Visit note: hospital group, infection control and cleaning services

They clean patient rooms by hand between occupants and want a second, repeatable step. What they need is a self-driving robot that disinfects a room with UV-C light while nobody is in it. They and their sister hospitals would take about 200 a year.

**Treatment**
- At least 15 W/m² of UV-C at 1 m, all round, without making ozone.
- Rated 48 V and 1.7 kW during treatment, for 2 hours on a charge.
- Full again within 5 hours of such a run, from a 230 V socket through their standard leads (IEC 60320 C13 connector).

**Getting about**
- 1.5 m/s on the level, 5% ramps, and bevelled door sills 10 mm high.
- No more than 900 mm long, 700 mm wide, 1.9 m high and 160 kg.
- It must turn round on the spot in a bay 1.1 m wide.
- A push of 150 N at a height of 1.5 m must not tip it, from any side (IEC 60601-1).
- With flat batteries, a porter must be able to push it away.

**People**
- Light and motion stop when somebody comes near. Driving follows ISO 3691-4.
- An emergency stop within reach on each side.
- Staff start it from outside the room with the tablet they already own, 124 x 210 x 8 mm. The robot carries and charges the tablet, between 0.9 and 1.3 m above the floor.

**Upkeep**
- It is wiped down daily with liquid disinfectant, and drips must not reach the electrics.
- Their technician changes worn light sources under an ordinary ceiling of 2.5 m, and the main battery with the robot standing on its wheels.

---

**What the brief fixes**

At 140 kg the robot weighs 1,373 N. A 5% ramp takes 69 N, rolling at an assumed 3% takes 41 N, and accelerating at 0.4 m/s² takes 56 N: 166 N in all. The 150 N push at 1.5 m makes 225 Nm about the floor, so heavy things go low and the feet go wide.

**Light from a fixed column**

1. *Eight upright lamps in a ring.* A flat bank would have to turn to light the whole room. Eight 180 W amalgam lamps take 1,440 W, which leaves 260 W of the 1.7 kW for losses. With the same losses in proportion, nine would draw 1.9 kW. If 30% of the lamp power leaves as UV-C, 432 W from a line 1.16 m long gives about 36 W/m² at 1 m before shading. Six lamps would give 27 and leave less for shading. Ozone-free quartz settles the ozone.

2. *The reflector is the mast.* A fluted 6063 extrusion, 148 mm across with a 3 mm wall, stands behind the lamps and carries the cap. The 150 N push makes 167 Nm at its foot. That is about 3 MPa in the tube and 1.3 kN on the most loaded of four M6 screws.

3. *Lamps leave sideways.* Drawn straight up, a lamp would need about 2.9 m of ceiling. Instead its PTFE pad comes out, the lamp rises 42 mm until its pins clear the collar by 6 mm, then tilts and slides down through a 47 mm hole in the cap rim.

4. *Metal next to the lamps.* UV-C attacks plastics, so collar and cap rim are spun aluminium. The hood's opening stays 14 mm from the glass, and the outer covers are painted; a UV-C-resistant paint has still to be specified.

**Grip on six contacts**

5. *Axle near the middle.* An axle 130 mm from the tail of a 780 mm body would sweep a circle of 1.3 m. At x = 70 mm the sweep is 0.97 m.

6. *Sprung drive wheels.* With fixed wheels, front castors on a 10 mm sill would lift the tyres about 7 mm off the floor. Each wheel therefore hangs on a 6061 swing arm that moves 7 mm up and 20 mm down. The spring gives 198 N; levers of 277 and 210 mm make that 261 N at the wheel, and the drive's own weight brings the tyre to about 320 N. Driving needs friction of 166/640 = 0.26.

7. *Gearmotors.* On 150 mm wheels, 166 N asks 6.2 Nm each; a 250 W motor with 15:1 planetary gear is rated at 11 Nm. At 1.5 m/s the motor turns at 2,865 of its 3,000 rpm. The overhung tyre loads the outer shaft bearing with 320 x 58/19 = 0.98 kN, against roughly 5 kN static for a 6004. The arm's twist puts 320 x 46/21 = 0.7 kN on each pivot bush, about 5 MPa. On a 10 mm sill the arm meets its upper stop, a tyre takes up to half the weight, 690 N, and both loads roughly double.

**Weight low, electrics in layers**

8. *Steel floor.* The base plate is 10 mm S235, centred 133 mm above the floor. Aluminium would remove ballast where it helps most. Six posts carry a 6 mm deck for the controls.

9. *Two batteries.* A single pack could strand the robot after treatment. The 48 V, 75 Ah pack feeds only the lamps: 3,600/1,700 = 2.1 h. A 24 V, 45 Ah pack under the base plate feeds drives and controls.

10. *A battery that slides.* The 29 kg lamp pack runs on two rails and over the wheel guards, out to the right. Hood, right panel and battery stop come off first: twelve screws.

11. *Air.* Filtered fans blow up both banks of ballasts, and the inverter has its own. At an assumed 130 m³/h, 260 W warms the air by about 6 K.

**Keeping people out of the light**

12. Scanners look through front and rear slots; four radar sensors look through the plastic panels and cover the flanks. Together with both stop buttons they feed a safety controller on two channels each. It drops two series contactors for the lamps, and within 0.3 s cuts motor torque and lets the brakes close. Lamps restart only from the tablet. The stop heads are red on yellow bezels; in the body's white they would be hard to find and would rule out any conformity claim.

13. A pull knob at the rear frees both brakes through Bowden cables, without power.

**A neck beside the lamps**

14. Two 20 x 4 mm steel tubes, webbed behind, hold the tablet from 0.97 to 1.16 m. One post would have to resist twist alone. The tablet's lead runs inside a tube.

**Making 200 a year**

- *Covers:* vacuum-formed ABS, routed and painted. Single-sided tools suit the volume; walls must lean and steps must ramp.
- *Panel lugs, tablet holder:* injection-moulded. There are 24 lugs a robot, and the holder needs ribs and screw wells. Both need draft.
- *Plates and brackets:* laser-cut; the brackets are then bent, with inside radii of one thickness.
- *Swing arms:* milled, with gearbox pilot and pivot bore in one set-up.
- *Posts, pins, spring seats:* turned from bar.
- *Tyres:* TPU moulded onto knurled hubs.
- *Bought:* lamps, sockets, ballasts, batteries, inverter, charger, gearmotors, castors, scanners, sensors, controllers, computer, stop buttons and C14 inlet.

**Cables**

- Motor, brake and encoder cables rise through a grommeted slot and are tied to the charger.
- Lamp leads run under the column plate.
- The cap's lead climbs inside the reflector and is shielded from UV-C above it.
- Stop-button leads are long enough to unplug with the hood lifted.
- Rubber edging covers the rear guard's upper and side edges and the lips of both battery rails. Cables pass close by, and chafing on a bare cut edge could end in a short circuit. On the rails it leaves the battery's side free, where there is only 1.5 mm of play.

**Order of assembly**

1. Base plate with welded pivot lugs, posts, drive battery, drives, castors, fans and camera.
2. Ballasts, inverter, charger, rails and guards with their edging, scanners.
3. Deck with controls and service panel.
4. Column, neck, saddle, gasket and collar, tablet holder, cap.
5. Front and rear panels, skirt, left panel; lamp battery from the right; right panel.
6. Hood, lamps, pads and keepers, dome, tablet.

**Check against the brief**

| Target | Verdict |
|---|---|
| 15 W/m² at 1 m | To be tested; 36 before shading |
| No ozone | Met by the lamp specification |
| 48 V, 1.7 kW, 2 h | Met when new, 2.1 h; 6% loss of capacity uses up the margin. The hospitals must say how much ageing the 2 h has to outlast, and the pack must grow to suit |
| Recharge in 5 h | To be tested; 75/19 = 3.9 h plus taper. A fully flat drive battery needs 5.6 h, so the charger's 24 V output must rise above 9 A unless a run is shown to leave enough in it |
| C13 lead | Met, C14 inlet |
| 1.5 m/s, 5% ramp | Met by calculation at 24 V; to be tested on a nearly empty pack, which turns the motors more slowly |
| 10 mm sill | To be tested; 28 mm clear under the suspension's stop screws, but climbing needs good grip: a square edge would ask a push of 0.88 times the load on an 80 mm castor. The bevel's angle must be asked for and the real force worked out |
| 900 x 700 x 1,900 mm | Met: about 780 x 640 x 1,710 |
| Turn in 1.1 m | Met, 0.97 m |
| 160 kg | Met, 140 kg |
| 150 N at 1.5 m | To be tested; estimate 161 N in the worst direction |
| Push with flat batteries | Release provided; effort to be tested |
| Stops for people, ISO 3691-4 | To be tested |
| Stop within reach on each side | Missed: one on each side, but 0.39 m above the floor, so a standing person must stoop. Before release the buttons must move up to about 1 m above the floor |
| Tablet size and height | Met, recess 125 x 211 mm, 0.97 to 1.16 m |
| Start and charge by tablet | Start over Wi-Fi to be tested. Charging isn't shown: the dock needs matching contacts, and the hospitals must say whether their tablet has them |
| Disinfectant and drips | To be tested |
| Lamp change under 2.5 m | To be tested; the path is tight |
| Battery change on its wheels | Path met: the pack's underside, at 162 mm, passes over the 150 mm tyre. At 29 kg it is over the usual 25 kg for one person, so a lifting table must be added |

**Weak spots that stay open**

- Castors begin to lift at an estimated 65 N sideways, long before tipping. Softer wheel springs would cost grip on sills. How far the robot then leans before a swing arm meets its stop must be worked out and counted in the 161 N.
- The tablet holder stands only 35 mm from the rear lamp, so the neck's stiffness needs a test.
- Air in the shut dome may reach 65 to 70 °C; measure it on the first robot.
- The holder's screws bear straight on ABS, which creeps; each needs a metal sleeve.
- The higher stop buttons still have to be designed, and the model doesn't have them. The neck is the likely place, but its legs are 25 mm wide and a button reaches 43 mm behind its seat. Each needs a housing fixed to the steel tube, a way down for its lead and shade from the lamps, and a blow on it mustn't push the neck against the rear lamp.

design.py (build123d, millimetres) builds the pieces and their assembly, and ends with product, the parts list, where each made piece names the folder of its shop programs. Its other words: bodies: what moves as one, the first standing still; joins: how the copies of a body hold; joints: a tree, each at 0 in the pose drawn; stops: copies that meet at the end of a range; couples: gears, screws, belts and cables; rolls: how it runs on the floor; springs: their two ends; cables: drawn only; order: each copy with the way it comes from, and how far; show: about six seconds of the product at work; along: threaded on before the wire is fixed; yearly: how many are made in a year; spec: the ratings, loads, sizes and flows of such a product; drives: what moves each axis; harnesses: wires and cables with their ends, holds and runs, cut to length. Part 1 of 4:

FILE: design.py
"""Autonomous UV-C disinfection robot. X forward, Y left, Z up; the lamp column stands on the origin."""

import functools
import math
from collections import namedtuple

from build123d import *


# ---- Body skin
PLAN = [(362, 0), (350, 90), (312, 168), (236, 226), (130, 268), (14, 303), (-98, 318), (-204, 296), (-298, 232), (-390, 124), (-418, 0)]  # left half, at the waist
WAIST_Z, HEM_Z, SEAM_Z, TUCK = 160, 47, 348, 20  # the sides lean in by TUCK from waist to seam
WALL, SEAM_GAP, BOND = 3, 1, 0.1
RAMP, RAMP_SHIFT = 2.2, 0.22  # run of a formed step for each mm of rise, and its shift for each mm of wall
LAP = 3.6  # the side panels lap over the front and rear panels, the skirt over the side panels
SLOT_Z = (170, 212)  # scanner slots
REAR_SLOT_Y = 240
SERVICE_WINDOW, SERVICE_Z = (188, 54), 261
VENT_Y, VENT_Z, VENT, VENT_PITCH, VENTS = 186, 253, (62, 7), 13, 6
CAMERA_NOTCH = (196, 30)
SKIRT_END_X, SKIRT_END_Y = 234, (229, 218)  # the slanted ends run out square above the hem
LEDGE_W, LEDGE_END_X = 9, 266  # the ledge along the skirt's top
AXLE_X = 70
DISC_Z, DISC_D, DISC_DEPTH = 189, 176, 14
DISC_POINTS, POINT_R, POINT_W = (100, 215, 330), 113, 32
SIDE_CENTRE, SIDE_OVAL, BOSS_OVAL, BOSS_RISE = (57, 186), (205, 290), (135, 192), 3
FRONT_EDGE_X, REAR_EDGE_X = 214, -109  # where the front and rear panels end under the side panels
DOME_PROFILE = [(0, 330), (0.012, 349), (0.04, 367), (0.13, 382), (0.28, 401), (0.44, 417), (0.7, 426), (1, 430)]  # share of the way from rim to collar, height
HOOD_TOP, HOOD_FLAT_R = DOME_PROFILE[-1][1], 140
POD_X, POD_Y, POD_Z, POD_R, POD_DRAFT = -50, 286, 389, 40, 6
# Facets sunk into the hood's left half, as centre, facing, size and depth: the scoop ahead of the pod, the band under it, the ledge behind the pod; each is of even depth
FACETS = [((54, 208, 409), (0.16, 0.52, 0.84), (106, 98), 4), ((66, 260, 366), (0.31, 0.92, 0.2), (88, 62), 1.5), ((-166, 206, 404), (-0.16, 0.45, 0.88), (112, 48), 2)]
SEAL_T, SADDLE_Y, SADDLE_FRONT_X, TAPE_Y, HOOD_NUT_AT, HOOD_NUT_D, HOOD_LIFT = 2, 156, -66, (130, 138), (-300, 146), 8, 110  # the hood laps over the saddle
REAR_LEDGE_Z, REAR_LEDGE, CUP_T, CUP_DRAFT, CUP_FLANGE = 299, 2.5, 1.5, 20, 6
LUG_W, LUG_H, LUG_T, LUG_TOE, LUG_REACH, LUG_HOLE, LUG_SLOT, LUG_LEAD = 20, 22, 4, 12, 39, 30, (9, 6.4), (3, 1)
LUG_NUT, DRIVER_D = (13, 4), 14  # the side panels' lower lugs are screwed from above, past the deck
# Lugs of the left half: x on the waist line, and how far the panel's inside lies within that line
LOWER_LUGS = {"side": [(-44, 0), (205, WALL - BOND)], "skirt": [(353, WALL - LAP), (318, WALL - LAP)], "rear": [(-255, LAP + WALL), (-398, LAP + WALL)]}
UPPER_LUGS = {"side": [(-8, 0), (188, WALL)], "front": [(358, LAP + WALL), (332, LAP + WALL)], "rear": [(-282, LAP + WALL + REAR_LEDGE), (-322, LAP + WALL + REAR_LEDGE)]}

# ---- Neck and tablet holder
LEG_Y, LEG_HALF, LEG_WALL, LEG_FOOT_Z, LEG_FOOT_X = 98, 12.6, 2.5, 354, -199
LEG_SEAM = 0.15  # glue line between the halves
LEG_REAR = [(-366, 345), (-365, 415), (-358, 538), (-342, 690), (-320, 830), (-306, 897), (-294, 930), (-270, 985)]
LEG_FRONT = [(-150, 345), (-196, 413), (-228, 465), (-254, 538), (-270, 690), (-270, 830), (-267, 890), (-258, 917), (-235, 970)]
SPINE_X, KNEE_Z, HOLDER_TILT = -287, 897, 23
SPINE_D, SPINE_WALL, SPINE_BEND, SPINE_TOP, SPINE_SCREWS = 20, 4, 60, 142, (66, 134)
FOOT, FOOT_HOLES, FOOT_BACK = (96, 56, 6), (78, 36), 17
WEB_W, WEB_H, WEB_T = (48, 10), 540, 3  # the web behind each spine: width at foot and top, height, thickness
HOLDER_HALF, HOLDER_SPAN, HOLDER_SHOULDER = (112, 78), (54, 304), 120  # half widths at bottom and top; along the slope from the knee
HOLDER_FACE, HOLDER_SEAM, HOLDER_BACK, HOLDER_WALL = 15, -17, -42, 2.5
HOLDER_TAPER = 1.5  # the back's top falls away from the rear lamp by this for each mm of depth
DRAFT = 0.025  # of moulded walls
SHUT_OFF = 0.06  # lean of a window's edges, where the mould's halves shut on each other
TABLET, TABLET_AT, TABLET_SEAT, FINGER_R = (124, 210, 8), 179, 6, 16
HOLDER_BOSSES, WELL_R, WELL_DEPTH, WELL_FLOOR, HOLDER_RIB, DOCK = (96, 160), 4.2, 3, 2, 1.5, (30, 12, 9)
CORNER_R, ROOT_R, FINGER_BLEND, TABLET_EDGE_R = HOLDER_WALL / 2, HOLDER_WALL / 4, 6, 1.5  # inside corners between walls, and at the wells' roots

# ---- Lamp column and cap
LAMPS, LAMP_R, LAMP_D, LAMP_CAP_D, LAMP_Z, LAMP_L = 8, 96, 38, 30, 410, 1230
LAMP_PINS, LAMP_PIN_D, LAMP_BASE_L = (6.35, 7.9), 2.35, 22  # ceramic G10q base
LAMP_GAP_D = 41
RIM_HOLE_D, RIM_HOLE_R = 47, 99  # the rim's holes stand outward of the lamps, so that these can be tilted
EDGING_T, EDGING_LIP, EDGING_Z = 0.8, 2.5, 1582  # silicone edging in those holes, and where it ends
SOCKET_H, SOCKET_SCREWS = 33, 26  # the ceramic ends clear of the crown plate
COLUMN_Z, PLATE_T, COLUMN_PLATE_D, COLUMN_POST_R, CABLE_BORE = 377, 10, 290, 132, 60
REFLECTOR_R, REFLECTOR_WALL, FLUTE_R, FLUTE_DEPTH, PORT_R = 74, 3, 30, 5, 64  # wall, flutes and ports
COLLAR_R, COLLAR_H, SPUN_T, COLLAR_SCREW_R = 128, 11.5, 1.5, 104
CROWN_R, CROWN_T, GASKET_LIP_R, GASKET_GRIP, HOOD_SCREW_R = 146, 3, 158, 0.3, 137
HOOD_OPENING_R, GASKET_TOP = COLLAR_R + SEAM_GAP, HOOD_TOP - WALL
CROWN_Z, COLLAR_TOP = GASKET_TOP - SEAL_T - CROWN_T, GASKET_TOP + COLLAR_H
CAP_Z, CAP_R, RIM_TOP, HEIGHT = 1540, 141, 1642, 1710
FLARE_Z, FLARE_R, FLARE_TURN = 1548, 70, 70  # the arc under the rim
CAP_PLATE_Z, CAP_PLATE_D = 1630, 270
SHIELD_D, SHIELD_WALL, SHIELD_SQUEEZE, SHIELD_GASKET = 115, 2.5, 0.4, (128, 98)
CLIP_X, CLIP_REACH, CLIP_W, CLIP_T, CLIP_BORE = -37, 10, 10, 1.6, 3.2  # the P-clip of the cap's lead
PAD_D, LAMP_PLAY, KEEPER_T = 52, 3, 1.5  # with its pad out a lamp is lifted 42, tilted and drawn down (the rear one sideways, past the holder)
DOME_WALL, DOME_FOOT_R, DOME_SKIRT, DOME_DRAFT, DOME_SEAL, SLEEVE_D = 2, 138.6, 3, 0.045, (3.5, 1.5), 6  # wall, skirt, seal and sleeves
LIGHT_BOARD_D, LIGHT_BOARD_BORE, LIGHT_BOARD_SCREW_R, STANDOFF_H, BOARD_T = 120, 26, 44, 10, 1.6

# ---- Chassis
BASE_Z, BASE_T, BASE_INSET = 128, 10, 17
DECK_Z, DECK_T, DECK_INSET = 300, 6, 27
BASE_TOP, DECK_TOP = BASE_Z + BASE_T, DECK_Z + DECK_T
DECK_POSTS = [(x, side * y) for x, y in ((168, 186), (-258, 186), (-120, 98)) for side in (1, -1)]
HOOD_RESTS = [(302, 0), (-333, 48), (-333, -48)]  # padded posts take the weight of a hand on hood and saddle
CABLE_SLOT, CHIMNEY_X, DECK_SLOTS_X = (104, 22), 161, (161, 250, -300)
LEAD_HOLE_AT, LEAD_HOLE_D, OUTLET_AT = (-251, 59), 58, (-182, 104)
SHEET_T, TRAY_T = 2, 3
EDGE_BREAK = 0.3  # chamfer on the cut edges that a hand meets under the hem
LAMP_BATTERY, LAMP_BATTERY_X, BATTERY_GRIP = (196, 484, 132), 50, (110, 36, 46)
RAIL_H, RAIL_L, RAIL_PLAY, RAIL_SCREWS = 24, 260, 1.5, (-36, 140)  # the rails carry the lamp battery over the tyres
RAIL_LINE = [(-46, 0), (-22, 0), (-22, RAIL_H - SHEET_T), (SHEET_T, RAIL_H - SHEET_T), (SHEET_T, RAIL_H + 14)]
END_STOP_X, END_STOP_LINE, END_STOP_W, END_STOP_SCREWS, END_STOP_HOLE_Z = -24, [(-30, 0), (0, 0), (0, 52)], 44, (-19, 22), 40
HAND_HOLE_AT, HAND_HOLE = (-87, 160), (80, 72)  # in the deck, over the lamp battery's plugs
DRIVE_BATTERY, DRIVE_BATTERY_X, DRIVE_BATTERY_SCREWS = (164, 280, 84), -67, (120, 220)
TRAY_LINE, TRAY_W, TRAY_SCREWS = [(-114, 0), (-84, 0), (-84, 91), (84, 91), (84, 0), (114, 0)], 60, (206, 32)
RACK_AT, RACK_LINE, RACK_W, RACK_SCREWS = (-140, 184), [(-36, 0), (0, 0), (0, 187)], 178, (-22, 150)
BALLAST_PITCH, BALLAST_Z, BALLAST_SCREWS, CLINCH_D = 44, 234, 164, 5.4
SERVICE_X, SERVICE_LINE, SERVICE_W, SERVICE_SCREWS = -378, [(-26, 0), (0, 0), (0, 72)], 196, (-17, 140)
INLET_Y, INLET_CUT, INLET_SCREWS, SWITCH_Y, SWITCH_CUT = -64, (27.5, 32), 40, 45, (28.5, 22)  # IEC 60320 C14 inlet
SPEAKER_Y, RESET_Y, RELEASE_Y, BARREL_D = -17, 16, 78, 16
FAN_AT, FAN_HOLE_D, FILTER_T, INVERTER_INTAKE = (-128, 250), 74, 8, (48, 130)  # air inlets in the base plate, under the ballasts and the inverter
FAN, FAN_SCREWS, GUARD_PITCH = (80, 25), 71.5, 9
CAMERA_X, CAMERA_TILT, CAMERA_DROP, CAMERA, CAMERA_SCREWS = 296, 15, 84, (90, 25, 25), 45
CAMERA_LINE = [(-30, 0), (0, 0), (98 * math.sin(math.radians(CAMERA_TILT)), 98 * math.cos(math.radians(CAMERA_TILT)))]
CAMERA_W, CAMERA_BRACKET_SCREWS = 60, (-18, 36)
SLOT_FLOOR_X, SLOT_FLOOR_H, SLOT_FLOOR_POSTS = 200, 25, [(x, side * y) for x, y in ((226, 190), (296, 120)) for side in (1, -1)]
SCANNER_X, SCANNER_SHIM = (288, -342), 3
WHEEL_GUARD_LINE, WHEEL_GUARD_W, WHEEL_GUARD_SCREWS = [(-96, 0), (-72, 0), (-72, RAIL_H - SHEET_T), (72, RAIL_H - SHEET_T), (72, 0), (96, 0)], 38, (172, 0)
REAR_GUARD_X, REAR_GUARD_LINE, REAR_GUARD_W, REAR_GUARD_SCREWS = -288, [(-23, 0), (0, 0), (0, 70)], 376, (-14, 300)
TRIM_T, TRIM_LIP = 1, 6  # rubber edging on the rear guard and the battery rails, where cables pass
EAR_T, TERMINAL_H, BUSBAR_PITCH, CONTACTOR_X = 3, 50, 42, -253

# ---- Drives and castors
WHEEL_D, WHEEL_W, TRACK, TYRE_T = 150, 40, 444, 7
ARM_Y, ARM_T, ARM_BOSS, ARM_RING_R, ARM_EYE_R = 180, 12, 20, 42, 15
PIVOT_BACK, SPRING_AHEAD, SEAT_T = 210, 67, 12  # from the axle
PILOT_D, GEARBOX_PCD, SHAFT_D, KEY, HUB_BORE_L, HUB_RECESS_D = 48, 62, 20, (25, 6), 32, 110
HUB_WASHER_T = 6  # it bridges the hub's bore under the end screw
PIN_D, BUSH_D, LUG_GAP, PIVOT_LUG_W, PIVOT_TAB = 12, 14, 35, 36, 20
SPRING_D, SPRING_WIRE, SPRING_FREE, STOP_SCREW_L, STOP_RING_T = 42, 3.2, 97, 90, 4  # 198 N as fitted, 320 N on each tyre
GUIDE, GUIDE_BORES, GUIDE_FLANGE, GUIDE_FLOOR = (34, 12), (8.2, 12), 2, 3
SEAT_HOLE_D, SEAT_PILOT_D, SEAT_BORE, SEAT_SPIGOT = 16, 15.8, 13, 4
RELEASE_ARM, RELEASE_PIVOT, RELEASE_TURN, RELEASE_TRAVEL = 42, -152, 14, 10  # the brake's lever and the stroke of its cable
AXLE_Z = WHEEL_D / 2
WHEEL_OUT = (TRACK - WHEEL_W) / 2 - ARM_Y
ARM_MID = (ARM_T - ARM_BOSS) / 2
SPRING_L = BASE_Z - 2 * GUIDE_FLANGE - AXLE_Z - SEAT_T / 2
PIN_GRIP = LUG_GAP + 2 * BASE_T + 0.8
# x, y and swivel; they stand as far out as they can swing round inside the panels, and bear 150 N at a height of 1.5 m (IEC 60601-1) however they trail
CASTORS = {"front left": (238, 128, 180), "front right": (238, -128, 180), "rear left": (-251, 162, -90), "rear right": (-251, -162, 90)}
CASTOR_D, CASTOR_W, CASTOR_TRAIL, CASTOR_PLATE, CASTOR_HOLES = 80, 32, 25, (90, 66, 3), (75, 45)
CASTOR_PAD, CASTOR_PAD_WAIST = (102, 72, 12), 22
CASTOR_H = BASE_Z - CASTOR_PAD[2]

CLEAR = {3: 3.4, 4: 4.5, 5: 5.5, 6: 6.6, 8: 9}
PITCH = {3: 0.5, 4: 0.7, 5: 0.8, 6: 1, 8: 1.25, 16: 1, 22: 1.5}
SIDES = {"left": 1, "right": -1}
UP = (Align.CENTER, Align.CENTER, Align.MIN)
DOWN = (Align.CENTER, Align.CENTER, Align.MAX)
FLIP = Rot(180, 0, 0)
FAR = 1000


# ---- Patterns and places

def grid(dx, dy):
    return [(x, y) for x in sorted({-dx / 2, dx / 2}) for y in sorted({-dy / 2, dy / 2})]


def ring(radius, count, start=0, z=0):
    return [Rot(0, 0, start + 360 * k / count) * Pos(radius, 0, z) for k in range(count)]


def on(places, points, z=0):
    return [place * Pos(x, y, z) for place in places for x, y in points]


def flange_holes(screws):
    return [(screws[0], y) for _, y in grid(0, screws[1])]


def wall_of(line):
    """The outer face of a bracket's second leg: x along the bend, y along the leg, z out of the sheet."""
    leg = Vector(line[2][0], 0, line[2][1]).normalized()
    return Plane((0, 0, 0), (0, 1, 0), Vector(0, 1, 0).cross(leg)).location


def flare_point(slope):
    return REFLECTOR_R + FLARE_R * (1 - math.cos(math.radians(slope))), FLARE_Z + FLARE_R * math.sin(math.radians(slope))


def pod_face(side):
    """The seat of a stop button: z points out of the shoulder."""
    lift = math.radians(POD_DRAFT)
    return Plane((POD_X, side * POD_Y, POD_Z), (-side, 0, 0), (0, side * math.cos(lift), math.sin(lift))).location


BETWEEN = 180 / LAMPS  # the angle from a lamp to the land beside it
DRIVES = [Plane((AXLE_X, side * ARM_Y, AXLE_Z), (1, 0, 0), (0, side, 0)).location for side in SIDES.values()]  # on the gearbox flange, z outward
PIVOTS = on(DRIVES, [(-PIVOT_BACK, 0)], ARM_MID)
PIVOT_LUGS = [Pos(p.position.X, p.position.Y + way * (LUG_GAP + BASE_T) / 2 + BASE_T / 2, AXLE_Z) * Rot(90, 0, 0) for p in PIVOTS for way in (1, -1)]
SPRING_TOPS = [Pos(AXLE_X + SPRING_AHEAD, side * (ARM_Y + ARM_MID), BASE_Z) for side in SIDES.values()]
CASTOR_FORKS = [Pos(x, y, CASTOR_H) * Rot(0, 0, turn) for x, y, turn in CASTORS.values()]
CASTOR_SEATS = [Pos(x, y, CASTOR_H) * Rot(0, 0, 90 if x > AXLE_X else 0) for x, y, _ in CASTORS.values()]
CASTOR_AXLE = Pos(-CASTOR_TRAIL, 0, CASTOR_D / 2 - CASTOR_H) * Rot(90, 0, 0)
TRAYS = [Pos(DRIVE_BATTERY_X, y, BASE_Z) * FLIP for _, y in grid(0, DRIVE_BATTERY_SCREWS[1])]
DRIVE_BATTERY_AT = Pos(DRIVE_BATTERY_X, 0, BASE_Z - TRAY_LINE[2][1])
RACKS = [Pos(RACK_AT[0], side * RACK_AT[1], BASE_TOP) * Rot(0, 0, -90 * side) for side in SIDES.values()]
WHEEL_GUARDS = [Pos(AXLE_X, side * TRACK / 2, BASE_TOP) for side in SIDES.values()]
REAR_GUARD = Pos(REAR_GUARD_X, 0, BASE_TOP)
SERVICE = Pos(SERVICE_X, 0, DECK_Z) * Rot(0, 180, 0)
SERVICE_FACE = SERVICE * wall_of(SERVICE_LINE) * Pos(0, DECK_Z - SERVICE_Z)
LAMP_BATTERY_AT = Pos(LAMP_BATTERY_X, 0, BASE_TOP + RAIL_H)
RAILS = [Pos(LAMP_BATTERY_X, 0, BASE_TOP) * place for place in ring(LAMP_BATTERY[0] / 2 + RAIL_PLAY, 2)]
END_STOPS = [Pos(END_STOP_X, side * LAMP_BATTERY[1] / 2, BASE_TOP) * Rot(0, 0, -90 * side) for side in SIDES.values()]
END_STOP_HOLES = [wall_of(END_STOP_LINE) * Pos(x, END_STOP_HOLE_Z) for x, _ in grid(END_STOP_SCREWS[1], 0)]
FAN_FACES = [Pos(FAN_AT[0], side * FAN_AT[1], BASE_Z - FAN[1]) * FLIP for side in SIDES.values()]
CAMERA_BRACKET = Pos(CAMERA_X, 0, BASE_Z) * FLIP
CAMERA_SEAT = CAMERA_BRACKET * wall_of(CAMERA_LINE) * Pos(0, CAMERA_DROP)
FEET = [Pos(SPINE_X, side * LEG_Y, DECK_TOP) for side in SIDES.values()]
LEGS = [Pos(0, side * LEG_Y, 0) * Rot(90, 0, 0) for side in SIDES.values()]
HOLDER = Pos(SPINE_X, 0, KNEE_Z) * Rot(0, HOLDER_TILT, 0) * Plane((0, 0, 0), (0, -1, 0), (-1, 0, 0)).location  # y up the slope, z toward the operator
COLUMN_POSTS = ring(COLUMN_POST_R, 4, 45)
REST_POSTS = on([Location()], HOOD_RESTS)
PORTS = ring(PORT_R, 4, 3 * BETWEEN)
COLLAR_POSTS = ring(COLLAR_SCREW_R, 4, BETWEEN)
HOOD_SCREWS = [Rot(0, 0, side * 3 * BETWEEN) * Pos(HOOD_SCREW_R, 0) for side in SIDES.values()]
SOCKETS = ring(LAMP_R, LAMPS)
KEEPERS = ring(LAMP_R * math.cos(math.radians(BETWEEN)), LAMPS // 2, 3 * BETWEEN)
RIM_SCREWS = [place * Rot(0, 90, 0) for place in ring(CAP_R, 4, BETWEEN, CAP_PLATE_Z + PLATE_T / 2)]
LIGHT_POSTS = ring(LIGHT_BOARD_SCREW_R, 4, 3 * BETWEEN)
CLIP = Pos(CLIP_X, 0, CAP_PLATE_Z) * FLIP
CLIP_SCREW = CLIP * Pos(-CLIP_REACH, 0, CLIP_T)
LAMP_BOARD, LAMP_BOARD_AT, LAMP_BOARD_HOLES = (130, 90), Pos(-190, -32, DECK_TOP + STANDOFF_H), grid(120, 80) + grid(0, 80)
# Earth studs, as the face under each lock washer and the metal behind it: service panel with deck, deck twice, base plate twice, column plate
EARTHS = [(Pos(-362, -16, DECK_Z - SHEET_T) * FLIP, SHEET_T + DECK_T), (Pos(-106, -56, DECK_Z) * FLIP, DECK_T), (Pos(-36, -104, DECK_TOP), DECK_T),
          (Pos(-106, -30, BASE_TOP), BASE_T), (Pos(-152, 172, BASE_TOP), BASE_T), (Pos(-34, -82, COLUMN_Z) * FLIP, PLATE_T)]

# Bought units in cases: places, size of the case, holes in its ears, their screw, and each socket as (plug, mouth, way out)
Case = namedtuple("Case", "places size holes screw sockets")
PX, NX, PY, NY, PZ, NZ = (1, 0, 0), (-1, 0, 0), (0, 1, 0), (0, -1, 0), (0, 0, 1), (0, 0, -1)
BALLAST_SEATS = [Plane((RACK_AT[0] + (k - 1.5) * BALLAST_PITCH, side * (RACK_AT[1] + SHEET_T), BALLAST_Z), PZ, (0, side, 0)).location for side in SIDES.values() for k in range(4)]
CASES = {
    "Lamp battery": Case([LAMP_BATTERY_AT], LAMP_BATTERY, [], 6, {
        name: (plug, (-LAMP_BATTERY[0] / 2, y, 106), NX) for name, plug, y in (("main", "SB50", -152), ("charge", "XT60", 164), ("data", "Micro-Fit 2x3", 140))}),
    "Inverter": Case([Pos(OUTLET_AT[0], 0, BASE_TOP)], (72, 250, 156), grid(44, 264), 5, {
        "plus": ("ferrule", (-36, -5, 125), NX), "minus": ("ferrule", (-4, -125, 132), NY), "earth": ("ferrule", (-24, 125, 24), PY),
        "left": ("Mini-Fit 1x3", (0, OUTLET_AT[1], 156), PZ), "right": ("Mini-Fit 1x3", (0, -OUTLET_AT[1], 156), PZ)}),
    "Charger": Case([Pos(203, 0, BASE_TOP)], (52, 210, 155), grid(28, 224), 5, {
        "mains": ("Mini-Fit 1x3", (-10, -105, 130), NY), "standby": ("JST PH 2", (14, -105, 135), NY),
        "48": ("XT60", (0, 105, 108), PY), "24": ("XT30", (-8, 105, 82), PY), "state": ("Micro-Fit 2x1", (14, 105, 135), PY)}),
    "Ballast": Case(BALLAST_SEATS, (150, 38, 62), grid(BALLAST_SCREWS, 0), 4, {
        "lamp": ("Mini-Fit 2x2", (75, 0, 20), PX), "mains": ("JST VH 3", (75, 0, 48), PX), "state": ("JST PH 2", (20, 0, 62), PZ)}),
    "Scanner": Case([Pos(x, 0, BASE_TOP + SCANNER_SHIM) * Rot(0, 0, turn) for x, turn in zip(SCANNER_X, (0, 180))], (100, 102, 32), grid(40, 116), 5, {
        "io": ("M12 8", (-40, 14, 62), PZ), "net": ("M12 4", (-40, -14, 62), PZ)}),
    "Fuse holder": Case([Pos(CONTACTOR_X, -126, BASE_TOP)], (34, 46, TERMINAL_H), grid(48, 0), 5, {}),
    "Contactor": Case([Pos(CONTACTOR_X, y, BASE_TOP) for y in (-62, 2)], (38, 44, TERMINAL_H), grid(52, 0), 5, {"coil": ("lead", (-14, 0, TERMINAL_H), PZ)}),
    "Motor controller": Case([Pos(0, 0, DECK_TOP)], (84, 120, 25), grid(60, 134), 4, {
        "left motor": ("Mega-Fit 2x3", (42, 42, 14), PX), "left encoder": ("Micro-Fit 2x4", (42, 19, 14), PX),
        "right motor": ("Mega-Fit 2x3", (42, -42, 14), PX), "right encoder": ("Micro-Fit 2x4", (42, -19, 14), PX),
        "power": ("XT60", (-42, 44, 12), NX), "board": ("Micro-Fit 2x2", (-42, -34, 12), NX), "sto": ("Micro-Fit 2x3", (8, 60, 14), PY), "can": ("JST GH 4", (-12, -60, 14), NY)}),
    "Safety controller": Case([Pos(212, 122, DECK_TOP)], (100, 66, 42), grid(114, 36), 4, {
        "front": ("Micro-Fit 2x4", (30, -33, 28), NY), "rear": ("Micro-Fit 2x4", (-20, -33, 28), NY), "sto": ("Micro-Fit 2x3", (-50, -8, 20), NX), "board": ("JST XH 9", (-50, 16, 20), NX),
        "net": ("RJ45", (6, -33, 28), NY), "left brake": ("JST VH 2", (-38, -33, 14), NY), "right brake": ("JST VH 2", (-8, -33, 12), NY),
        "left": ("Micro-Fit 2x2", (-36, 14, 42), PZ), "right": ("Micro-Fit 2x2", (-36, -16, 42), PZ), "charger": ("Micro-Fit 2x1", (50, -22, 26), PX),
        "sensor 1": ("JST PH 5", (36, -16, 42), PZ), "sensor 2": ("JST PH 5", (-12, 18, 42), PZ), "sensor 3": ("JST PH 5", (-12, -16, 42), PZ), "sensor 4": ("JST PH 5", (12, -16, 42), PZ)}),
    # They look out through the plastic panels, shaded from the lamps' heat and light: front, left, rear, right
    "Presence sensor": Case([Pos(x, y, DECK_TOP) * Rot(0, 0, 90 * k) for k, (x, y) in enumerate([(323, 0), (38, 250), (-340, 0), (38, -250)])], (20, 36, 24), grid(0, 50), 4, {
        "io": ("lead", (-3, 0, 24), PZ)}),
    "Computer": Case([Pos(32, -186, DECK_TOP)], (108, 96, 36), grid(122, 50), 4, {
        "net": ("RJ45", (54, -12, 22), PX), "usb": ("USB-A", (54, 32, 24), PX), "can": ("JST GH 4", (-24, 48, 14), PY),
        "power": ("Micro-Fit 2x1", (8, 48, 26), PY), "router": ("Micro-Fit 2x1", (54, 10, 26), PX), "left": ("JST PH 2", (-44, 48, 28), PY), "right": ("JST PH 2", (-54, -36, 26), NX)}),
    "Router": Case([Pos(212, -122, DECK_TOP)], (100, 66, 34), grid(114, 36), 4, {
        "front": ("RJ45", (30, 33, 24), PY), "safety": ("RJ45", (10, 33, 24), PY), "rear": ("RJ45", (-10, 33, 24), PY),
        "computer": ("RJ45", (-4, -33, 22), NY), "power": ("Micro-Fit 2x1", (-50, 4, 22), NX)}),
    "Converter": Case([Pos(50, 196, DECK_TOP)], (90, 58, 28), grid(104, 30), 4, {
        "in": ("JST VH 2", (-45, 0, 16), NX), "computer": ("Micro-Fit 2x1", (-10, -29, 20), NY)}),
}
MOUTH = {"SB50": (36, 17), "XT60": (16, 9), "XT30": (11, 6), "RJ45": (14, 13), "USB-A": (16, 8), "JST VH 2": (9, 9), "JST VH 3": (13, 9), "JST XH 2": (8, 6), "JST XH 9": (25, 6), "JST GH 4": (8, 5), "ferrule": (9, 9),
         "JST PH 2": (6, 5), "JST PH 5": (12, 5), "Mini-Fit 1x3": (14, 6), "Mini-Fit 2x2": (10, 10), "Mega-Fit 2x3": (19, 14), "Micro-Fit 2x1": (5, 7), "Micro-Fit 2x2": (7, 7), "Micro-Fit 2x3": (10, 7), "Micro-Fit 2x4": (13, 7)}
DECK_CASES = ("Motor controller", "Safety controller", "Computer", "Router", "Converter", "Presence sensor")
BASE_CASES = ("Inverter", "Charger", "Fuse holder", "Contactor")
STUDS = on(CASES["Fuse holder"].places + CASES["Contactor"].places, grid(0, 22), TERMINAL_H)


def ear_screws(*names):
    return [place for name in names for place in on(CASES[name].places, CASES[name].holes, EAR_T)]


def socket_plane(at, out):
    return Plane(at, PY if out[0] else PX, out)


# ---- The body's surfaces

def tuck(z):
    return TUCK * ((z - WAIST_Z) / (SEAM_Z - WAIST_Z)) ** 2


def plan_points(inset, z=0):
    """The body's outline, drawn in by inset all round."""
    points = [Vector(x, y, z) for x, y in PLAN + [(x, -y) for x, y in PLAN[-2:0:-1]]]
    return [p + Vector(PZ).cross(points[(k + 1) % len(points)] - points[k - 1]).normalized() * inset for k, p in enumerate(points)]


def hoop(points):
    start = ((points[1] - points[-1]) * 8 - (points[2] - points[-2])) / 12
    return Wire([Edge.make_spline(points + points[:1], [start, start], parameters=list(range(len(points) + 1)), scale=False)])


def along(edge, share):
    return edge.position_at(share) if share in (0, 1) else Vector(edge.geom_adaptor().Value(share * 2 * (len(PLAN) - 1)))


def share_at(edge, x):
    """How far round an outline its left half passes x."""
    low, high = 0, 0.5
    for _ in range(22):
        middle = (low + high) / 2
        low, high = (middle, high) if along(edge, middle).X > x else (low, middle)
    return low


def wall_point(share, z, inset):
    """A point of the body's wall, and the level direction out of it."""
    edge = hoop(plan_points(inset + tuck(z), z)).edge()
    return along(edge, share), (along(edge, share + 0.001) - along(edge, share - 0.001)).cross(Vector(PZ)).normalized()


def lug_places(lugs, z, way):
    """Lugs stand on the deck (way 1) or hang under the base plate (way -1); x points out at the panel. Left and right alternate."""
    places = []
    for x, inset in (lug for panel in lugs.values() for lug in panel):
        point, out = wall_point(share_at(hoop(plan_points(0)).edge(), x), z, inset + 2 * BOND)
        places += [Plane((point.X, side * point.Y, z), (out.X, side * out.Y, 0), (0, 0, way)).location for side in SIDES.values()]
    return places


def slab(x=(-FAR, FAR), y=(-FAR, FAR), z=(-FAR, 2 * FAR)):
    (x0, x1), (y0, y1), (z0, z1) = sorted(x), sorted(y), sorted(z)
    return Solid.make_box(x1 - x0, y1 - y0, z1 - z0, Plane((x0, y0, z0)))


@functools.cache
def belt(inset):
    """The barrel-sided body, inset from the face of the side panels."""
    return Solid.make_loft([hoop(plan_points(inset + tuck(z), z)) for z in (10, 102, 195, 288, 380)])


@functools.cache
def side_body(inset):
    """The right flank with its raised oval, whose rim is a gentle ramp."""
    rims = []
    for rise in (-3, 6):
        points = []
        for k in range(24):
            turn = math.radians(15 * k + 90)
            x, z = (c + (r - RAMP * (rise - 1) - RAMP_SHIFT * inset) * f(turn) for c, r, f in zip(SIDE_CENTRE, BOSS_OVAL, (math.cos, math.sin)))
            point, _ = wall_point(share_at(hoop(plan_points(tuck(z))).edge(), x), z, inset - rise)
            points.append(Vector(point.X, -point.Y, z))
        rims.append(points)
    rims = [[Vector(p.X, -150, p.Z) for p in rims[0]], *rims, [Vector(p.X, -360, p.Z) for p in rims[1]]]
    oval = Solid.make_loft([hoop(points) for points in rims], ruled=True) & belt(inset - BOSS_RISE)
    return (belt(inset) + oval) & slab(y=(-160, -FAR), z=(20, 370))


@functools.cache
def dome_body(inset):
    """The crown of the body: sections that pass from the body's outline to the collar's circle."""
    rim, run, last = plan_points(TUCK - 2), 180, 17
    profile = Edge.make_spline([Vector(run * share, z) for share, z in DOME_PROFILE])
    rows = [[p + (p.normalized() * HOOD_FLAT_R - p) * (q.X / run) + Vector(0, 0, q.Y) for p in rim] for q in (profile @ (k / last) for k in range(last + 1))]
    sections = []
    for i, row in enumerate(rows):
        points = []
        for k, p in enumerate(row):
            round_it = row[(k + 1) % len(row)] - row[k - 1]
            rise = rows[min(i + 1, last)][k] - rows[i - 1][k] if i else Vector(PZ)
            points.append(p - (round_it.cross(rise).normalized() if i < last else Vector(PZ)) * inset)
        sections.append(hoop(points))
    return Solid.make_loft(sections)


def dome_point(through, out):
    """Where a line leaves the crown, and the crown's normal there."""
    return dome_body(0).find_intersection_points(Axis(Vector(through) + Vector(out) * FAR, -Vector(out)))[0]


def facet_body(centre, facing, size, depth, inset):
    """What stands over a facet of the hood: its rim is a gentle ramp that follows the crown."""
    plane, rims = Plane(centre, (facing[1], -facing[0], 0), facing), []
    for sunk in (depth + 1, -1):
        shrink = RAMP * sunk - RAMP_SHIFT * inset
        with BuildSketch(plane) as outline:
            RectangleRounded(size[0] - 2 * shrink, size[1] - 2 * shrink, 20 - shrink)
        hits = [dome_point(outline.sketch.wire() @ (k / 28), plane.z_dir) for k in range(28)]
        rims.append([point - normal * (inset + sunk) for point, normal in hits])
    below, above = ([point.project_to_plane(plane.offset(z)) for point in rim] for rim, z in zip(rims, (-40, 20)))
    return Solid.make_loft([hoop(points) for points in (below, *rims, above)], ruled=True)


@functools.cache
def hood_body(inset):
    """The dome with a pod for a stop button on each shoulder."""
    with BuildPart() as pod:
        for depth in (inset, 130):
            half, top = POD_R - inset + 0.12 * depth, POD_R - inset + 0.04 * depth
            with BuildSketch(Plane.XY.offset(-depth)):
                with BuildLine():
                    arch = Spline((half + 6, -45), (half, 0), (0.7 * half, 0.73 * top), (0, top), (-0.7 * half, 0.73 * top), (-half, 0), (-half - 6, -45))
                    Line(arch @ 1, arch @ 0)
                make_face()
        loft()
        fillet(pod.faces().sort_by(Axis.Z)[-1].edges().sort_by(SortBy.LENGTH)[-1], 8 - inset)
    body = dome_body(inset)
    for facet in FACETS:
        cutter = facet_body(*facet, inset)
        body -= [solid - dome_body(inset + facet[-1]) for solid in (cutter, cutter.mirror(Plane.XZ))]
    return body + [pod_face(side) * pod.part for side in SIDES.values()]


@functools.cache
def saddle_skin():
    """The crown's surface between the hood's two tails, one wall and one seal lower."""
    return (dome_body(WALL + SEAL_T) & slab((SADDLE_FRONT_X, -FAR), (-SADDLE_Y, SADDLE_Y), (SEAM_Z, FAR))) - dome_body(2 * WALL + SEAL_T)


def on_dome(x, y):
    """A place on the crown: z points out of it."""
    point, normal = dome_point((x, y, 0), PZ)
    return Plane(point, z_dir=normal).location


def rear_body(inset):
    """The tail, stepped in above a ledge."""
    z = REAR_LEDGE_Z - RAMP_SHIFT * (inset - LAP)
    below = Solid.make_loft([hoop(plan_points(inset + more, height)) for more, height in ((-200, 0), (tuck(z) - REAR_LEDGE - 1, z - 10), (tuck(z) + 2 * REAR_LEDGE + 1, z + 10))], ruled=True)
    return belt(inset + REAR_LEDGE) + (belt(inset) & below)


@functools.cache
def cup_form(grow):
    """What lies outside the right side cup: its flange with a raised land for the glue, its drafted wall and its floor."""
    face = WALL - BOSS_RISE + BOND
    centre, out = wall_point(share_at(hoop(plan_points(face)).edge(), AXLE_X), DISC_Z, face)
    slope, radius = math.tan(math.radians(CUP_DRAFT)), DISC_D / 2 + grow / math.cos(math.radians(CUP_DRAFT))
    inward = Plane((centre.X, -centre.Y, DISC_Z), z_dir=(-out.X, out.Y, 0)).offset(-6)
    dish = Solid.make_cone(radius + 6 * slope, radius - 24 * slope, 30, inward) - belt(DISC_DEPTH - BOSS_RISE + grow)
    dish = dish.solid().fillet(3 + grow, dish.faces().filter_by(GeomType.BSPLINE).edges())
    land = Solid.make_cone(POINT_R - 6 - 1.4 * grow, POINT_R + 24 - 1.4 * grow, 30, inward) & belt(face + grow)
    reach = POINT_R + 30
    return slab((AXLE_X - reach, AXLE_X + reach), (-200, -335), (DISC_Z - reach, DISC_Z + reach)) - belt(WALL + 3 * BOND + grow) - land + dish


def leg_sketch(inset):
    """Side outline of a leg of the neck, drawn in by inset."""
    with BuildSketch() as outline:
        with BuildLine():
            edges = []
            for points, way in ((LEG_REAR, NZ), (LEG_FRONT, PZ)):
                curve = Edge.make_spline([Vector(p) for p in points])
                edges.append(Spline([curve @ (k / 30) + Vector(way).cross(curve % (k / 30)) * inset for k in range(31)]))
            Line(edges[0] @ 0, edges[1] @ 0)
            Line(edges[0] @ 1, edges[1] @ 1)
        make_face()
    return outline.sketch


@functools.cache
def leg_body(inset):
    """Half a leg, lying on its seam: drafted walls, a round edge and a flat cheek."""
    with BuildPart() as leg:
        loft([Plane.XY.offset(z) * leg_sketch(inset + 0.08 * z) for z in (-6, LEG_HALF - inset)], ruled=True)
        fillet(leg.faces().sort_by(Axis.Z)[-1].edges().sort_by(SortBy.LENGTH)[-2:], 8 - inset)
    return leg.part


LOWER_LUG_SEATS = lug_places(LOWER_LUGS, BASE_Z, -1)
UPPER_LUG_SEATS = lug_places(UPPER_LUGS, DECK_TOP, 1)
TAIL_SCREWS = [on_dome(HOOD_NUT_AT[0], side * HOOD_NUT_AT[1]) for side in SIDES.values()]

# Screws that go into the base plate and the deck
CASTOR_SCREWS = [place * FLIP for place in on(CASTOR_SEATS, grid(*CASTOR_HOLES), -CASTOR_PLATE[2])]
TRAY_FIXINGS = on(TRAYS, grid(*TRAY_SCREWS), TRAY_T)
RACK_FIXINGS = on(RACKS, flange_holes(RACK_SCREWS), SHEET_T)
GUARD_FIXINGS = on(WHEEL_GUARDS, grid(*WHEEL_GUARD_SCREWS), SHEET_T) + on([REAR_GUARD], flange_holes(REAR_GUARD_SCREWS), SHEET_T)
CAMERA_FIXINGS = on([CAMERA_BRACKET], flange_holes(CAMERA_BRACKET_SCREWS), SHEET_T)
HANGER_FIXINGS = on([SERVICE], flange_holes(SERVICE_SCREWS), SHEET_T)
FAN_FIXINGS = on(FAN_FACES, grid(FAN_SCREWS, FAN_SCREWS), FILTER_T)
RAIL_FIXINGS = on(RAILS, flange_holes(RAIL_SCREWS), SHEET_T)
END_STOP_FIXINGS = on(END_STOPS, flange_holes(END_STOP_SCREWS), TRAY_T)
BATTERY_PINS, BATTERY_TAPS = ([LAMP_BATTERY_AT.inverse() * stop * hole for hole in END_STOP_HOLES] for stop in END_STOPS)  # z points into the battery
FOOT_FIXINGS = on(on(FEET, [(-FOOT_BACK, 0)]), grid(*FOOT_HOLES), FOOT[2])
SLOT_FLOOR_FIXINGS = on([Location()], SLOT_FLOOR_POSTS, BASE_TOP)
BOARD_FIXINGS = on([LAMP_BOARD_AT], LAMP_BOARD_HOLES)
SIDE_LUG_FIXINGS, LOWER_LUG_FIXINGS, UPPER_LUG_FIXINGS = (on(seats, [(-LUG_HOLE, 0)], LUG_T) for seats in (LOWER_LUG_SEATS[:4], LOWER_LUG_SEATS[4:], UPPER_LUG_SEATS))
BASE_TAPS = {8: CASTOR_SCREWS + SPRING_TOPS, 6: TRAY_FIXINGS + END_STOP_FIXINGS,
             5: RACK_FIXINGS + RAIL_FIXINGS + GUARD_FIXINGS + LOWER_LUG_FIXINGS + ear_screws("Scanner", *BASE_CASES), 4: CAMERA_FIXINGS + FAN_FIXINGS, 3: SLOT_FLOOR_FIXINGS}
DECK_TAPS = {6: FOOT_FIXINGS, 5: UPPER_LUG_FIXINGS, 4: HANGER_FIXINGS + ear_screws(*DECK_CASES), 3: BOARD_FIXINGS}
COLUMN_PLATE_TAPS = {4: COLLAR_POSTS}
CAP_PLATE_TAPS = {3: KEEPERS + LIGHT_POSTS + [CLIP_SCREW]}
RACK_NUTS = [wall_of(RACK_LINE) * Pos((k - 1.5) * BALLAST_PITCH, BALLAST_Z - BASE_TOP + rise) for k in range(4) for rise, _ in grid(BALLAST_SCREWS, 0)]


def plan(places):
    return [(place.position.X, place.position.Y) for place in places]


def earth_holes(*numbers):
    return plan([EARTHS[k - 1][0] for k in numbers])


# ---- Covers

def mirrored(part, plane):
    with BuildPart() as other:
        add(part.mirror(plane))
    return other.part


def column_opening():
    """Room for the reflector, with a bay for each lamp."""
    with BuildSketch() as opening:
        Circle(REFLECTOR_R + 1)
        with PolarLocations(LAMP_R - 20, LAMPS):
            SlotCenterToCenter(40, LAMP_GAP_D)
    return opening.sketch


def leg_opening(side):
    with BuildSketch() as opening:
        with Locations(((LEG_REAR[0][0] + LEG_FOOT_X) / 2, side * LEG_Y)):
            RectangleRounded(LEG_FOOT_X - LEG_REAR[0][0] + 2, 2 * LEG_HALF + 3, 9)
    return opening.sketch


def hood_opening(reach=FAR):
    """Round the collar and open to the rear: lifted over the collar, the hood comes off forward past lamps and legs."""
    with BuildSketch() as opening:
        Circle(HOOD_OPENING_R)
        Rectangle(reach, 2 * HOOD_OPENING_R, align=(Align.MAX, Align.CENTER))
    return opening.sketch


def make_hood():
    with BuildPart() as hood:
        add(hood_body(0))
        add(slab(z=(SEAM_Z, FAR)), mode=Mode.INTERSECT)
        add(hood_body(WALL), mode=Mode.SUBTRACT)
        extrude(hood_opening(), amount=FAR, mode=Mode.SUBTRACT)
        with Locations(on(HOOD_SCREWS, [(0, 0)], HOOD_TOP) + TAIL_SCREWS):
            Cylinder(CLEAR[5] / 2, 4 * WALL, mode=Mode.SUBTRACT)
        with Locations([pod_face(side) for side in SIDES.values()]):
            Cylinder(22.3 / 2, 4 * WALL, mode=Mode.SUBTRACT)  # IEC 60947-5-1 panel hole
    return hood.part


def make_saddle():
    """It stays sealed round the legs when the hood is off, and drains over the tail."""
    with BuildPart() as saddle:
        add(saddle_skin())
        Cylinder(CROWN_R + SEAM_GAP, FAR, align=UP, mode=Mode.SUBTRACT)
        for side in SIDES.values():
            extrude(leg_opening(side), amount=FAR, mode=Mode.SUBTRACT)
        with Locations(TAIL_SCREWS):
            Cylinder(HOOD_NUT_D / 2, 4 * WALL, align=DOWN, mode=Mode.SUBTRACT)
    return saddle.part


@functools.cache
def make_left_leg_seal():
    """A bead of sealant between leg and saddle"""
    half = leg_body(0) & slab(z=(0, FAR))
    with BuildPart() as seal:
        extrude(leg_opening(1), amount=FAR)
        add(saddle_skin(), mode=Mode.INTERSECT)
        for solid in (half, half.mirror(Plane.XY)):
            add(LEGS[0] * solid, mode=Mode.SUBTRACT)
    return seal.part


def make_right_leg_seal():
    return mirrored(make_left_leg_seal(), Plane.XZ)


@functools.cache
def make_left_hood_seal():
    """Foam tape on the saddle, as the hood presses it"""
    with BuildPart() as seal:
        add(slab((SADDLE_FRONT_X - 4, -FAR), TAPE_Y, (SEAM_Z + 1, FAR)))
        add(dome_body(WALL), mode=Mode.INTERSECT)
        add(dome_body(WALL + SEAL_T), mode=Mode.SUBTRACT)
    return seal.part


def make_right_hood_seal():
    return mirrored(make_left_hood_seal(), Plane.XZ)


def disc_sketch():
    """The round side recess with its three points, as seen from the side."""
    with BuildSketch() as disc:
        with Locations((AXLE_X, DISC_Z)):
            Circle(DISC_D / 2)
            with Locations([Rot(0, 0, angle) for angle in DISC_POINTS]):
                Polygon((DISC_D / 2 - 3, -POINT_W / 2), (POINT_R, 0), (DISC_D / 2 - 3, POINT_W / 2), align=None)
        fillet([v for v in disc.vertices() if math.hypot(v.X - AXLE_X, v.Y - DISC_Z) > POINT_R - 1], 2.7)
    return disc.sketch


def side_sketch():
    """Trim line of a side panel: the scanner slot runs into the round recess."""
    with BuildSketch() as trim:
        with Locations(SIDE_CENTRE):
            Ellipse(*SIDE_OVAL)
            Rectangle(*SIDE_OVAL, align=(Align.MIN, Align.MAX))  # it runs on behind the skirt
        with Locations((0, HEM_Z)):
            Rectangle(FAR, SEAM_Z - SEAM_GAP - HEM_Z, align=(Align.CENTER, Align.MIN), mode=Mode.INTERSECT)
        add(disc_sketch(), mode=Mode.SUBTRACT)
        with Locations((AXLE_X, SLOT_Z[0])):
            Rectangle(FAR, SLOT_Z[1] - SLOT_Z[0], align=Align.MIN, mode=Mode.SUBTRACT)
    return trim.sketch


@functools.cache
def make_right_panel():
    with BuildPart() as panel:
        add(side_body(0))
        extrude(Plane.XZ.offset(170) * side_sketch(), amount=FAR, mode=Mode.INTERSECT)
        add(side_body(WALL), mode=Mode.SUBTRACT)
    return panel.part


def make_left_panel():
    return mirrored(make_right_panel(), Plane.XZ)


@functools.cache
def make_right_cup():
    """The floor of the round recess, bonded behind the side panel."""
    opening = disc_sketch().bounding_box()
    with BuildPart() as cup:
        with BuildSketch(Plane.XZ.offset(170)), Locations(opening.center()):
            Rectangle(opening.size.X + 2 * CUP_FLANGE, opening.size.Y + 2 * CUP_FLANGE)
        extrude(amount=200)
        add(cup_form(CUP_T), mode=Mode.INTERSECT)
        add(cup_form(0), mode=Mode.SUBTRACT)
    return cup.part


def make_left_cup():
    return mirrored(make_right_cup(), Plane.XZ)


def make_front_panel():
    with BuildPart() as panel:
        add(belt(LAP))
        add(slab(x=(FRONT_EDGE_X, FAR), z=(SLOT_Z[1], SEAM_Z - SEAM_GAP)), mode=Mode.INTERSECT)
        add(belt(LAP + WALL), mode=Mode.SUBTRACT)
    return panel.part


def skirt_sketch():
    """Trim line of the skirt, from the front, with the camera's notch."""
    with BuildSketch() as trim:
        Polygon((SKIRT_END_Y[0], HEM_Z), (SKIRT_END_Y[1], SLOT_Z[0]), (-SKIRT_END_Y[1], SLOT_Z[0]), (-SKIRT_END_Y[0], HEM_Z), align=None)
        with Locations((0, HEM_Z)):
            RectangleRounded(CAMERA_NOTCH[0], 2 * CAMERA_NOTCH[1], 20, mode=Mode.SUBTRACT)
    return trim.sketch


def make_skirt():
    with BuildPart() as skirt:
        extrude(Plane.YZ.offset(SKIRT_END_X) * skirt_sketch(), amount=FAR)
        add(belt(-LAP), mode=Mode.INTERSECT)
        add(belt(WALL - LAP), mode=Mode.SUBTRACT)
    return skirt.part

def make_skirt_ledge():
    """It is bonded inside the skirt's top edge, which it stiffens."""
    with BuildPart() as ledge:
        with BuildSketch():
            add(Face(hoop(plan_points(WALL - LAP + BOND))))
            add(Face(hoop(plan_points(WALL - LAP + LEDGE_W))), mode=Mode.SUBTRACT)
            with Locations((LEDGE_END_X, 0)):
                Rectangle(FAR, FAR, align=(Align.MIN, Align.CENTER), mode=Mode.INTERSECT)
        extrude(amount=WALL)
    return ledge.part


def make_slot_floor():
    """The dark floor of the front scanner slot, cut round charger and scanner."""
    with BuildPart() as floor:
        with BuildSketch():
            add(Face(hoop(plan_points(WALL + 1))))
            with Locations((SLOT_FLOOR_X, 0)):
                Rectangle(FAR, FAR, align=(Align.MIN, Align.CENTER), mode=Mode.INTERSECT)
            for case in (CASES["Charger"], CASES["Scanner"]):
                RectangleRounded(2 * case.places[0].position.X + case.size[0] + 3, case.size[1] + 3, 5, mode=Mode.SUBTRACT)
            with Locations(SLOT_FLOOR_POSTS):
                Circle(CLEAR[3] / 2, mode=Mode.SUBTRACT)
        extrude(amount=WALL)
    return floor.part


def rear_openings():
    """Scanner slot, service window and fan vents"""
    with BuildSketch() as openings:
        with Locations((0, sum(SLOT_Z) / 2)):
            RectangleRounded(2 * REAR_SLOT_Y, SLOT_Z[1] - SLOT_Z[0], 10)
        with Locations((0, SERVICE_Z)):
            RectangleRounded(*SERVICE_WINDOW, 8)
        with Locations((VENT_Y, VENT_Z), (-VENT_Y, VENT_Z)), GridLocations(0, VENT_PITCH, 1, VENTS):
            SlotOverall(*VENT)
    return openings.sketch


def make_rear_panel():
    with BuildPart() as panel:
        add(rear_body(LAP))
        add(slab(x=(REAR_EDGE_X, -FAR), z=(HEM_Z, SEAM_Z - SEAM_GAP)), mode=Mode.INTERSECT)
        add(rear_body(LAP + WALL), mode=Mode.SUBTRACT)
        extrude(Plane.YZ * rear_openings(), amount=-FAR, mode=Mode.SUBTRACT)
    return panel.part


def panel_lug(lean):
    """A gusseted angle whose face leans with its panel. It is screwed to the chassis first, and the panel is bonded to it there; its slot sets the seams"""
    with BuildPart() as lug:
        with BuildSketch():
            Rectangle(2 * LUG_REACH, LUG_W)
        extrude(amount=LUG_H, taper=1)
        with BuildSketch(Plane.XZ):
            Polygon((0, 0), (-lean, LUG_H), (-lean - 1.8, LUG_H), (-LUG_REACH - 1, LUG_TOE), (-LUG_REACH, LUG_LEAD[1]), (LUG_LEAD[0] - LUG_REACH, 0), align=None)
        extrude(amount=LUG_W, both=True, mode=Mode.INTERSECT)
        with BuildPart(mode=Mode.SUBTRACT) as pocket:
            with BuildSketch(Plane.XY.offset(LUG_T)), Locations((-lean - 1.8, 0)):
                RectangleRounded(LUG_REACH, LUG_W - 5, 1.2, align=(Align.MAX, Align.CENTER))
            extrude(amount=LUG_H, taper=-1)
            fillet(pocket.edges().group_by(Axis.Z)[0], 0.8)
        with BuildSketch(), Locations((-LUG_HOLE, 0)):
            SlotOverall(*LUG_SLOT)
        extrude(amount=LUG_T + 1, taper=-1, mode=Mode.SUBTRACT)
    return lug.part


def make_lower_lug():
    return panel_lug(tuck(BASE_Z - LUG_H) - tuck(BASE_Z))


def make_upper_lug():
    return panel_lug(tuck(DECK_TOP + LUG_H) - tuck(DECK_TOP))


# ---- Neck and tablet holder

def leg_offcuts():
    """What is routed off a formed leg half: the toe inside the hood, and the top, square to the spine."""
    with BuildSketch() as offcuts:
        with Locations((LEG_FOOT_X, LEG_FOOT_Z - 10)):
            Rectangle(60, 90, align=Align.MIN)
        with Locations(Pos(SPINE_X, KNEE_Z) * Rot(0, 0, -HOLDER_TILT) * Pos(0, HOLDER_SPAN[0] - 0.4)):
            Rectangle(64, 40, align=(Align.CENTER, Align.MIN))
    return offcuts.sketch


@functools.cache
def make_right_leg_half():
    with BuildPart() as half:
        add(leg_body(0))
        add(slab(y=(LEG_FOOT_Z, FAR), z=(LEG_SEAM / 2, FAR)), mode=Mode.INTERSECT)
        extrude(leg_offcuts(), amount=FAR, both=True, mode=Mode.SUBTRACT)
        add(leg_body(LEG_WALL), mode=Mode.SUBTRACT)
    return half.part


def make_left_leg_half():
    return mirrored(make_right_leg_half(), Plane.XY)


def spine_screws():
    return [Pos(0, 0, KNEE_Z - DECK_TOP) * Rot(0, HOLDER_TILT, 0) * Pos(-SPINE_D / 2, 0, s) * Rot(0, -90, 0) for s in SPINE_SCREWS]


def make_spine():
    """It stands half way down in the bore of its foot"""
    knee, tilt = KNEE_Z - DECK_TOP, math.radians(HOLDER_TILT)
    with BuildPart() as spine:
        with BuildLine(Plane.XZ):
            FilletPolyline((0, FOOT[2] / 2), (0, knee), (SPINE_TOP * math.sin(tilt), knee + SPINE_TOP * math.cos(tilt)), radius=SPINE_BEND)
        with BuildSketch(Plane.XY.offset(FOOT[2] / 2)):
            Circle(SPINE_D / 2)
            Circle(SPINE_D / 2 - SPINE_WALL, mode=Mode.SUBTRACT)
        sweep()
        with Locations(spine_screws()):
            Cylinder(2, 4 * SPINE_WALL, mode=Mode.SUBTRACT)
    return spine.part


def make_spine_web():
    """Welded on the foot and behind the spine, it takes a push on the holder"""
    with BuildPart() as web:
        with BuildSketch():
            Polygon((0, 0), (0, WEB_H), (-WEB_W[1], WEB_H), (-WEB_W[0], 0), align=None)
        extrude(amount=WEB_T)
    return web.part


def make_spine_foot():
    with BuildPart() as foot:
        with BuildSketch():
            with Locations((-FOOT_BACK, 0)):
                RectangleRounded(*FOOT[:2], 8)
                with Locations(grid(*FOOT_HOLES)):
                    Circle(CLEAR[6] / 2, mode=Mode.SUBTRACT)
            Circle(SPINE_D / 2 + 0.1, mode=Mode.SUBTRACT)
        extrude(amount=FOOT[2])
    return foot.part


def holder_sketch(inset=0, drop=0):
    (wide, narrow), bottom, top = (half - inset for half in HOLDER_HALF), HOLDER_SPAN[0] + inset, HOLDER_SPAN[1] - inset - drop
    with BuildSketch() as outline:
        with BuildLine():
            Polyline((-wide, HOLDER_SHOULDER), (-wide, bottom), (wide, bottom), (wide, HOLDER_SHOULDER))
            for side in SIDES.values():
                TangentArc((side * wide, HOLDER_SHOULDER), (side * narrow, top), tangent=(0, 1))
            Line((narrow, top), (-narrow, top))
        make_face()
        fillet(outline.vertices().group_by(Axis.Y)[-1], max(28 - inset, 12))
        fillet(outline.vertices().group_by(Axis.Y)[0], max(7 - inset, 4))
    return outline.sketch


BOSS_POINTS = [(x, TABLET_AT + y) for x, y in grid(*HOLDER_BOSSES)]
HOLDER_SCREW_POINTS = [(side * LEG_Y, s) for side in SIDES.values() for s in SPINE_SCREWS]
WELLS = [(x, y, TABLET_SEAT) for x, y in BOSS_POINTS] + [(x, y, HOLDER_FACE) for x, y in HOLDER_SCREW_POINTS]


def tray_sketch(grow):
    """The tablet's recess with a finger hollow at each side"""
    with BuildSketch() as outline:
        with Locations((0, TABLET_AT + 0.5)):
            RectangleRounded(TABLET[0] + 1 + 2 * grow, TABLET[1] + 1 + 2 * grow, 8 + grow)
        with Locations([(x, TABLET_AT) for x, _ in grid(TABLET[0], 0)]):
            Circle(FINGER_R + grow)
        fillet([v for v in outline.vertices() if FINGER_R / 2 < abs(v.Y - TABLET_AT) < 2 * FINGER_R], FINGER_BLEND - grow)
    return outline.sketch


def spine_notches():
    """They widen toward the seam"""
    half, foot = SPINE_D / 2 + 0.2, HOLDER_SEAM - 1
    flank = Vector(1, SHUT_OFF).normalized() * half
    mouth = flank.X + SHUT_OFF * (flank.Y - foot)
    with BuildPart() as notches:
        with BuildSketch() as arch:
            with BuildLine():
                Polyline(flank, (mouth, foot), (-mouth, foot), (-flank.X, flank.Y))
                ThreePointArc(flank, (0, half), (-flank.X, flank.Y))
            make_face()
        extrude([Plane.XZ.offset(3 - HOLDER_SPAN[0]) * Pos(at) * arch.face() for at in grid(2 * LEG_Y, 0)], amount=13, dir=PY)
    return notches.part


def cradle_body(inset):
    """The cradle with its recess, inset from its show face; inside and outside corners are concentric."""
    face, floor = HOLDER_FACE - inset, TABLET_SEAT - inset
    with BuildPart() as body:
        loft([Plane.XY.offset(z) * holder_sketch(inset + DRAFT * (z - HOLDER_SEAM)) for z in (HOLDER_SEAM, face)], ruled=True)
        fillet(body.edges().group_by(Axis.Z)[-1], 3.5 - inset)
        extrude(Plane.XY.offset(floor) * tray_sketch(inset), amount=face - floor + 1, taper=-1.5, mode=Mode.SUBTRACT)
        fillet(body.faces().filter_by(Plane.XY).sort_by(Axis.Z)[1].edges(), CORNER_R + inset)
        fillet(body.faces().filter_by(Plane.XY).sort_by(Axis.Z)[-1].inner_wires()[0].edges(), CORNER_R + HOLDER_WALL - inset)
    return body.part


def cradle_ribs():
    """They tie each screw well to the walls beside it, and straddle the spines"""
    root = HOLDER_FACE - HOLDER_WALL + 0.5
    with BuildPart() as ribs:
        with BuildSketch(Plane.XY.offset(root)), Locations([(0, s) for s in SPINE_SCREWS]):
            Rectangle(2 * (HOLDER_HALF[0] - HOLDER_WALL), HOLDER_RIB)
        extrude(amount=TABLET_SEAT - 2 - root, taper=1)
        extrude(Plane.XY.offset(TABLET_SEAT - 1) * tray_sketch(1), amount=FAR, mode=Mode.SUBTRACT)
        with Locations(grid(2 * LEG_Y, 0)):
            Cylinder(SPINE_D / 2 + 0.2, FAR, rotation=(90, 0, 0), mode=Mode.SUBTRACT)
    return ribs.part


def well_boss():
    """It hangs behind a screw's well, on a round root; z = 0 is the show face"""
    radius, foot = WELL_R + HOLDER_WALL, -WELL_DEPTH - WELL_FLOOR
    with BuildPart() as boss:
        with BuildSketch(Plane.XZ) as half:
            root = (radius + 0.1, -HOLDER_WALL)
            Polygon((0, -1), (0, foot), (radius, foot), root, (root[0] + 0.8, root[1]), (root[0] + 0.8, -1), align=None)
            fillet(half.vertices().sort_by_distance(root)[0], ROOT_R)
        revolve(axis=Axis.Z)
    return boss.part


def make_holder_cradle():
    with BuildPart() as cradle:
        add(cradle_body(0))
        add(cradle_body(HOLDER_WALL), mode=Mode.SUBTRACT)
        with Locations(WELLS):
            add(well_boss())
        add(cradle_ribs())
        with Locations(WELLS), Locations((0, 0, -WELL_DEPTH)):
            Cone(WELL_R, WELL_R + 0.15, WELL_DEPTH + 0.5, align=UP, mode=Mode.SUBTRACT)
        add(spine_notches(), mode=Mode.SUBTRACT)
        with Locations((0, TABLET_AT)):
            Box(DOCK[0] + 0.2, DOCK[1] + 0.2, 2 * TABLET_SEAT, mode=Mode.SUBTRACT)
        for points, d in ((BOSS_POINTS, 3.2), (HOLDER_SCREW_POINTS, CLEAR[4])):
            with Locations(points):
                Hole(d / 2)
    return cradle.part


def back_body(inset):
    """A pillow: the outline rolls in along an arc to a flat back, and its top runs out in a long slope."""
    radius = HOLDER_SEAM - HOLDER_BACK + 1
    turns = [math.radians(a) for a in range(2, 81, 13)]
    with BuildPart() as body:
        for turn in turns:
            depth = (radius - inset) * (math.sin(turn) - math.sin(turns[0]))
            with BuildSketch(Plane.XY.offset(HOLDER_SEAM - depth)):
                add(holder_sketch(radius - (radius - inset) * math.cos(turn), HOLDER_TAPER * (depth + 0.8 * inset)))
        loft()
    return body.part
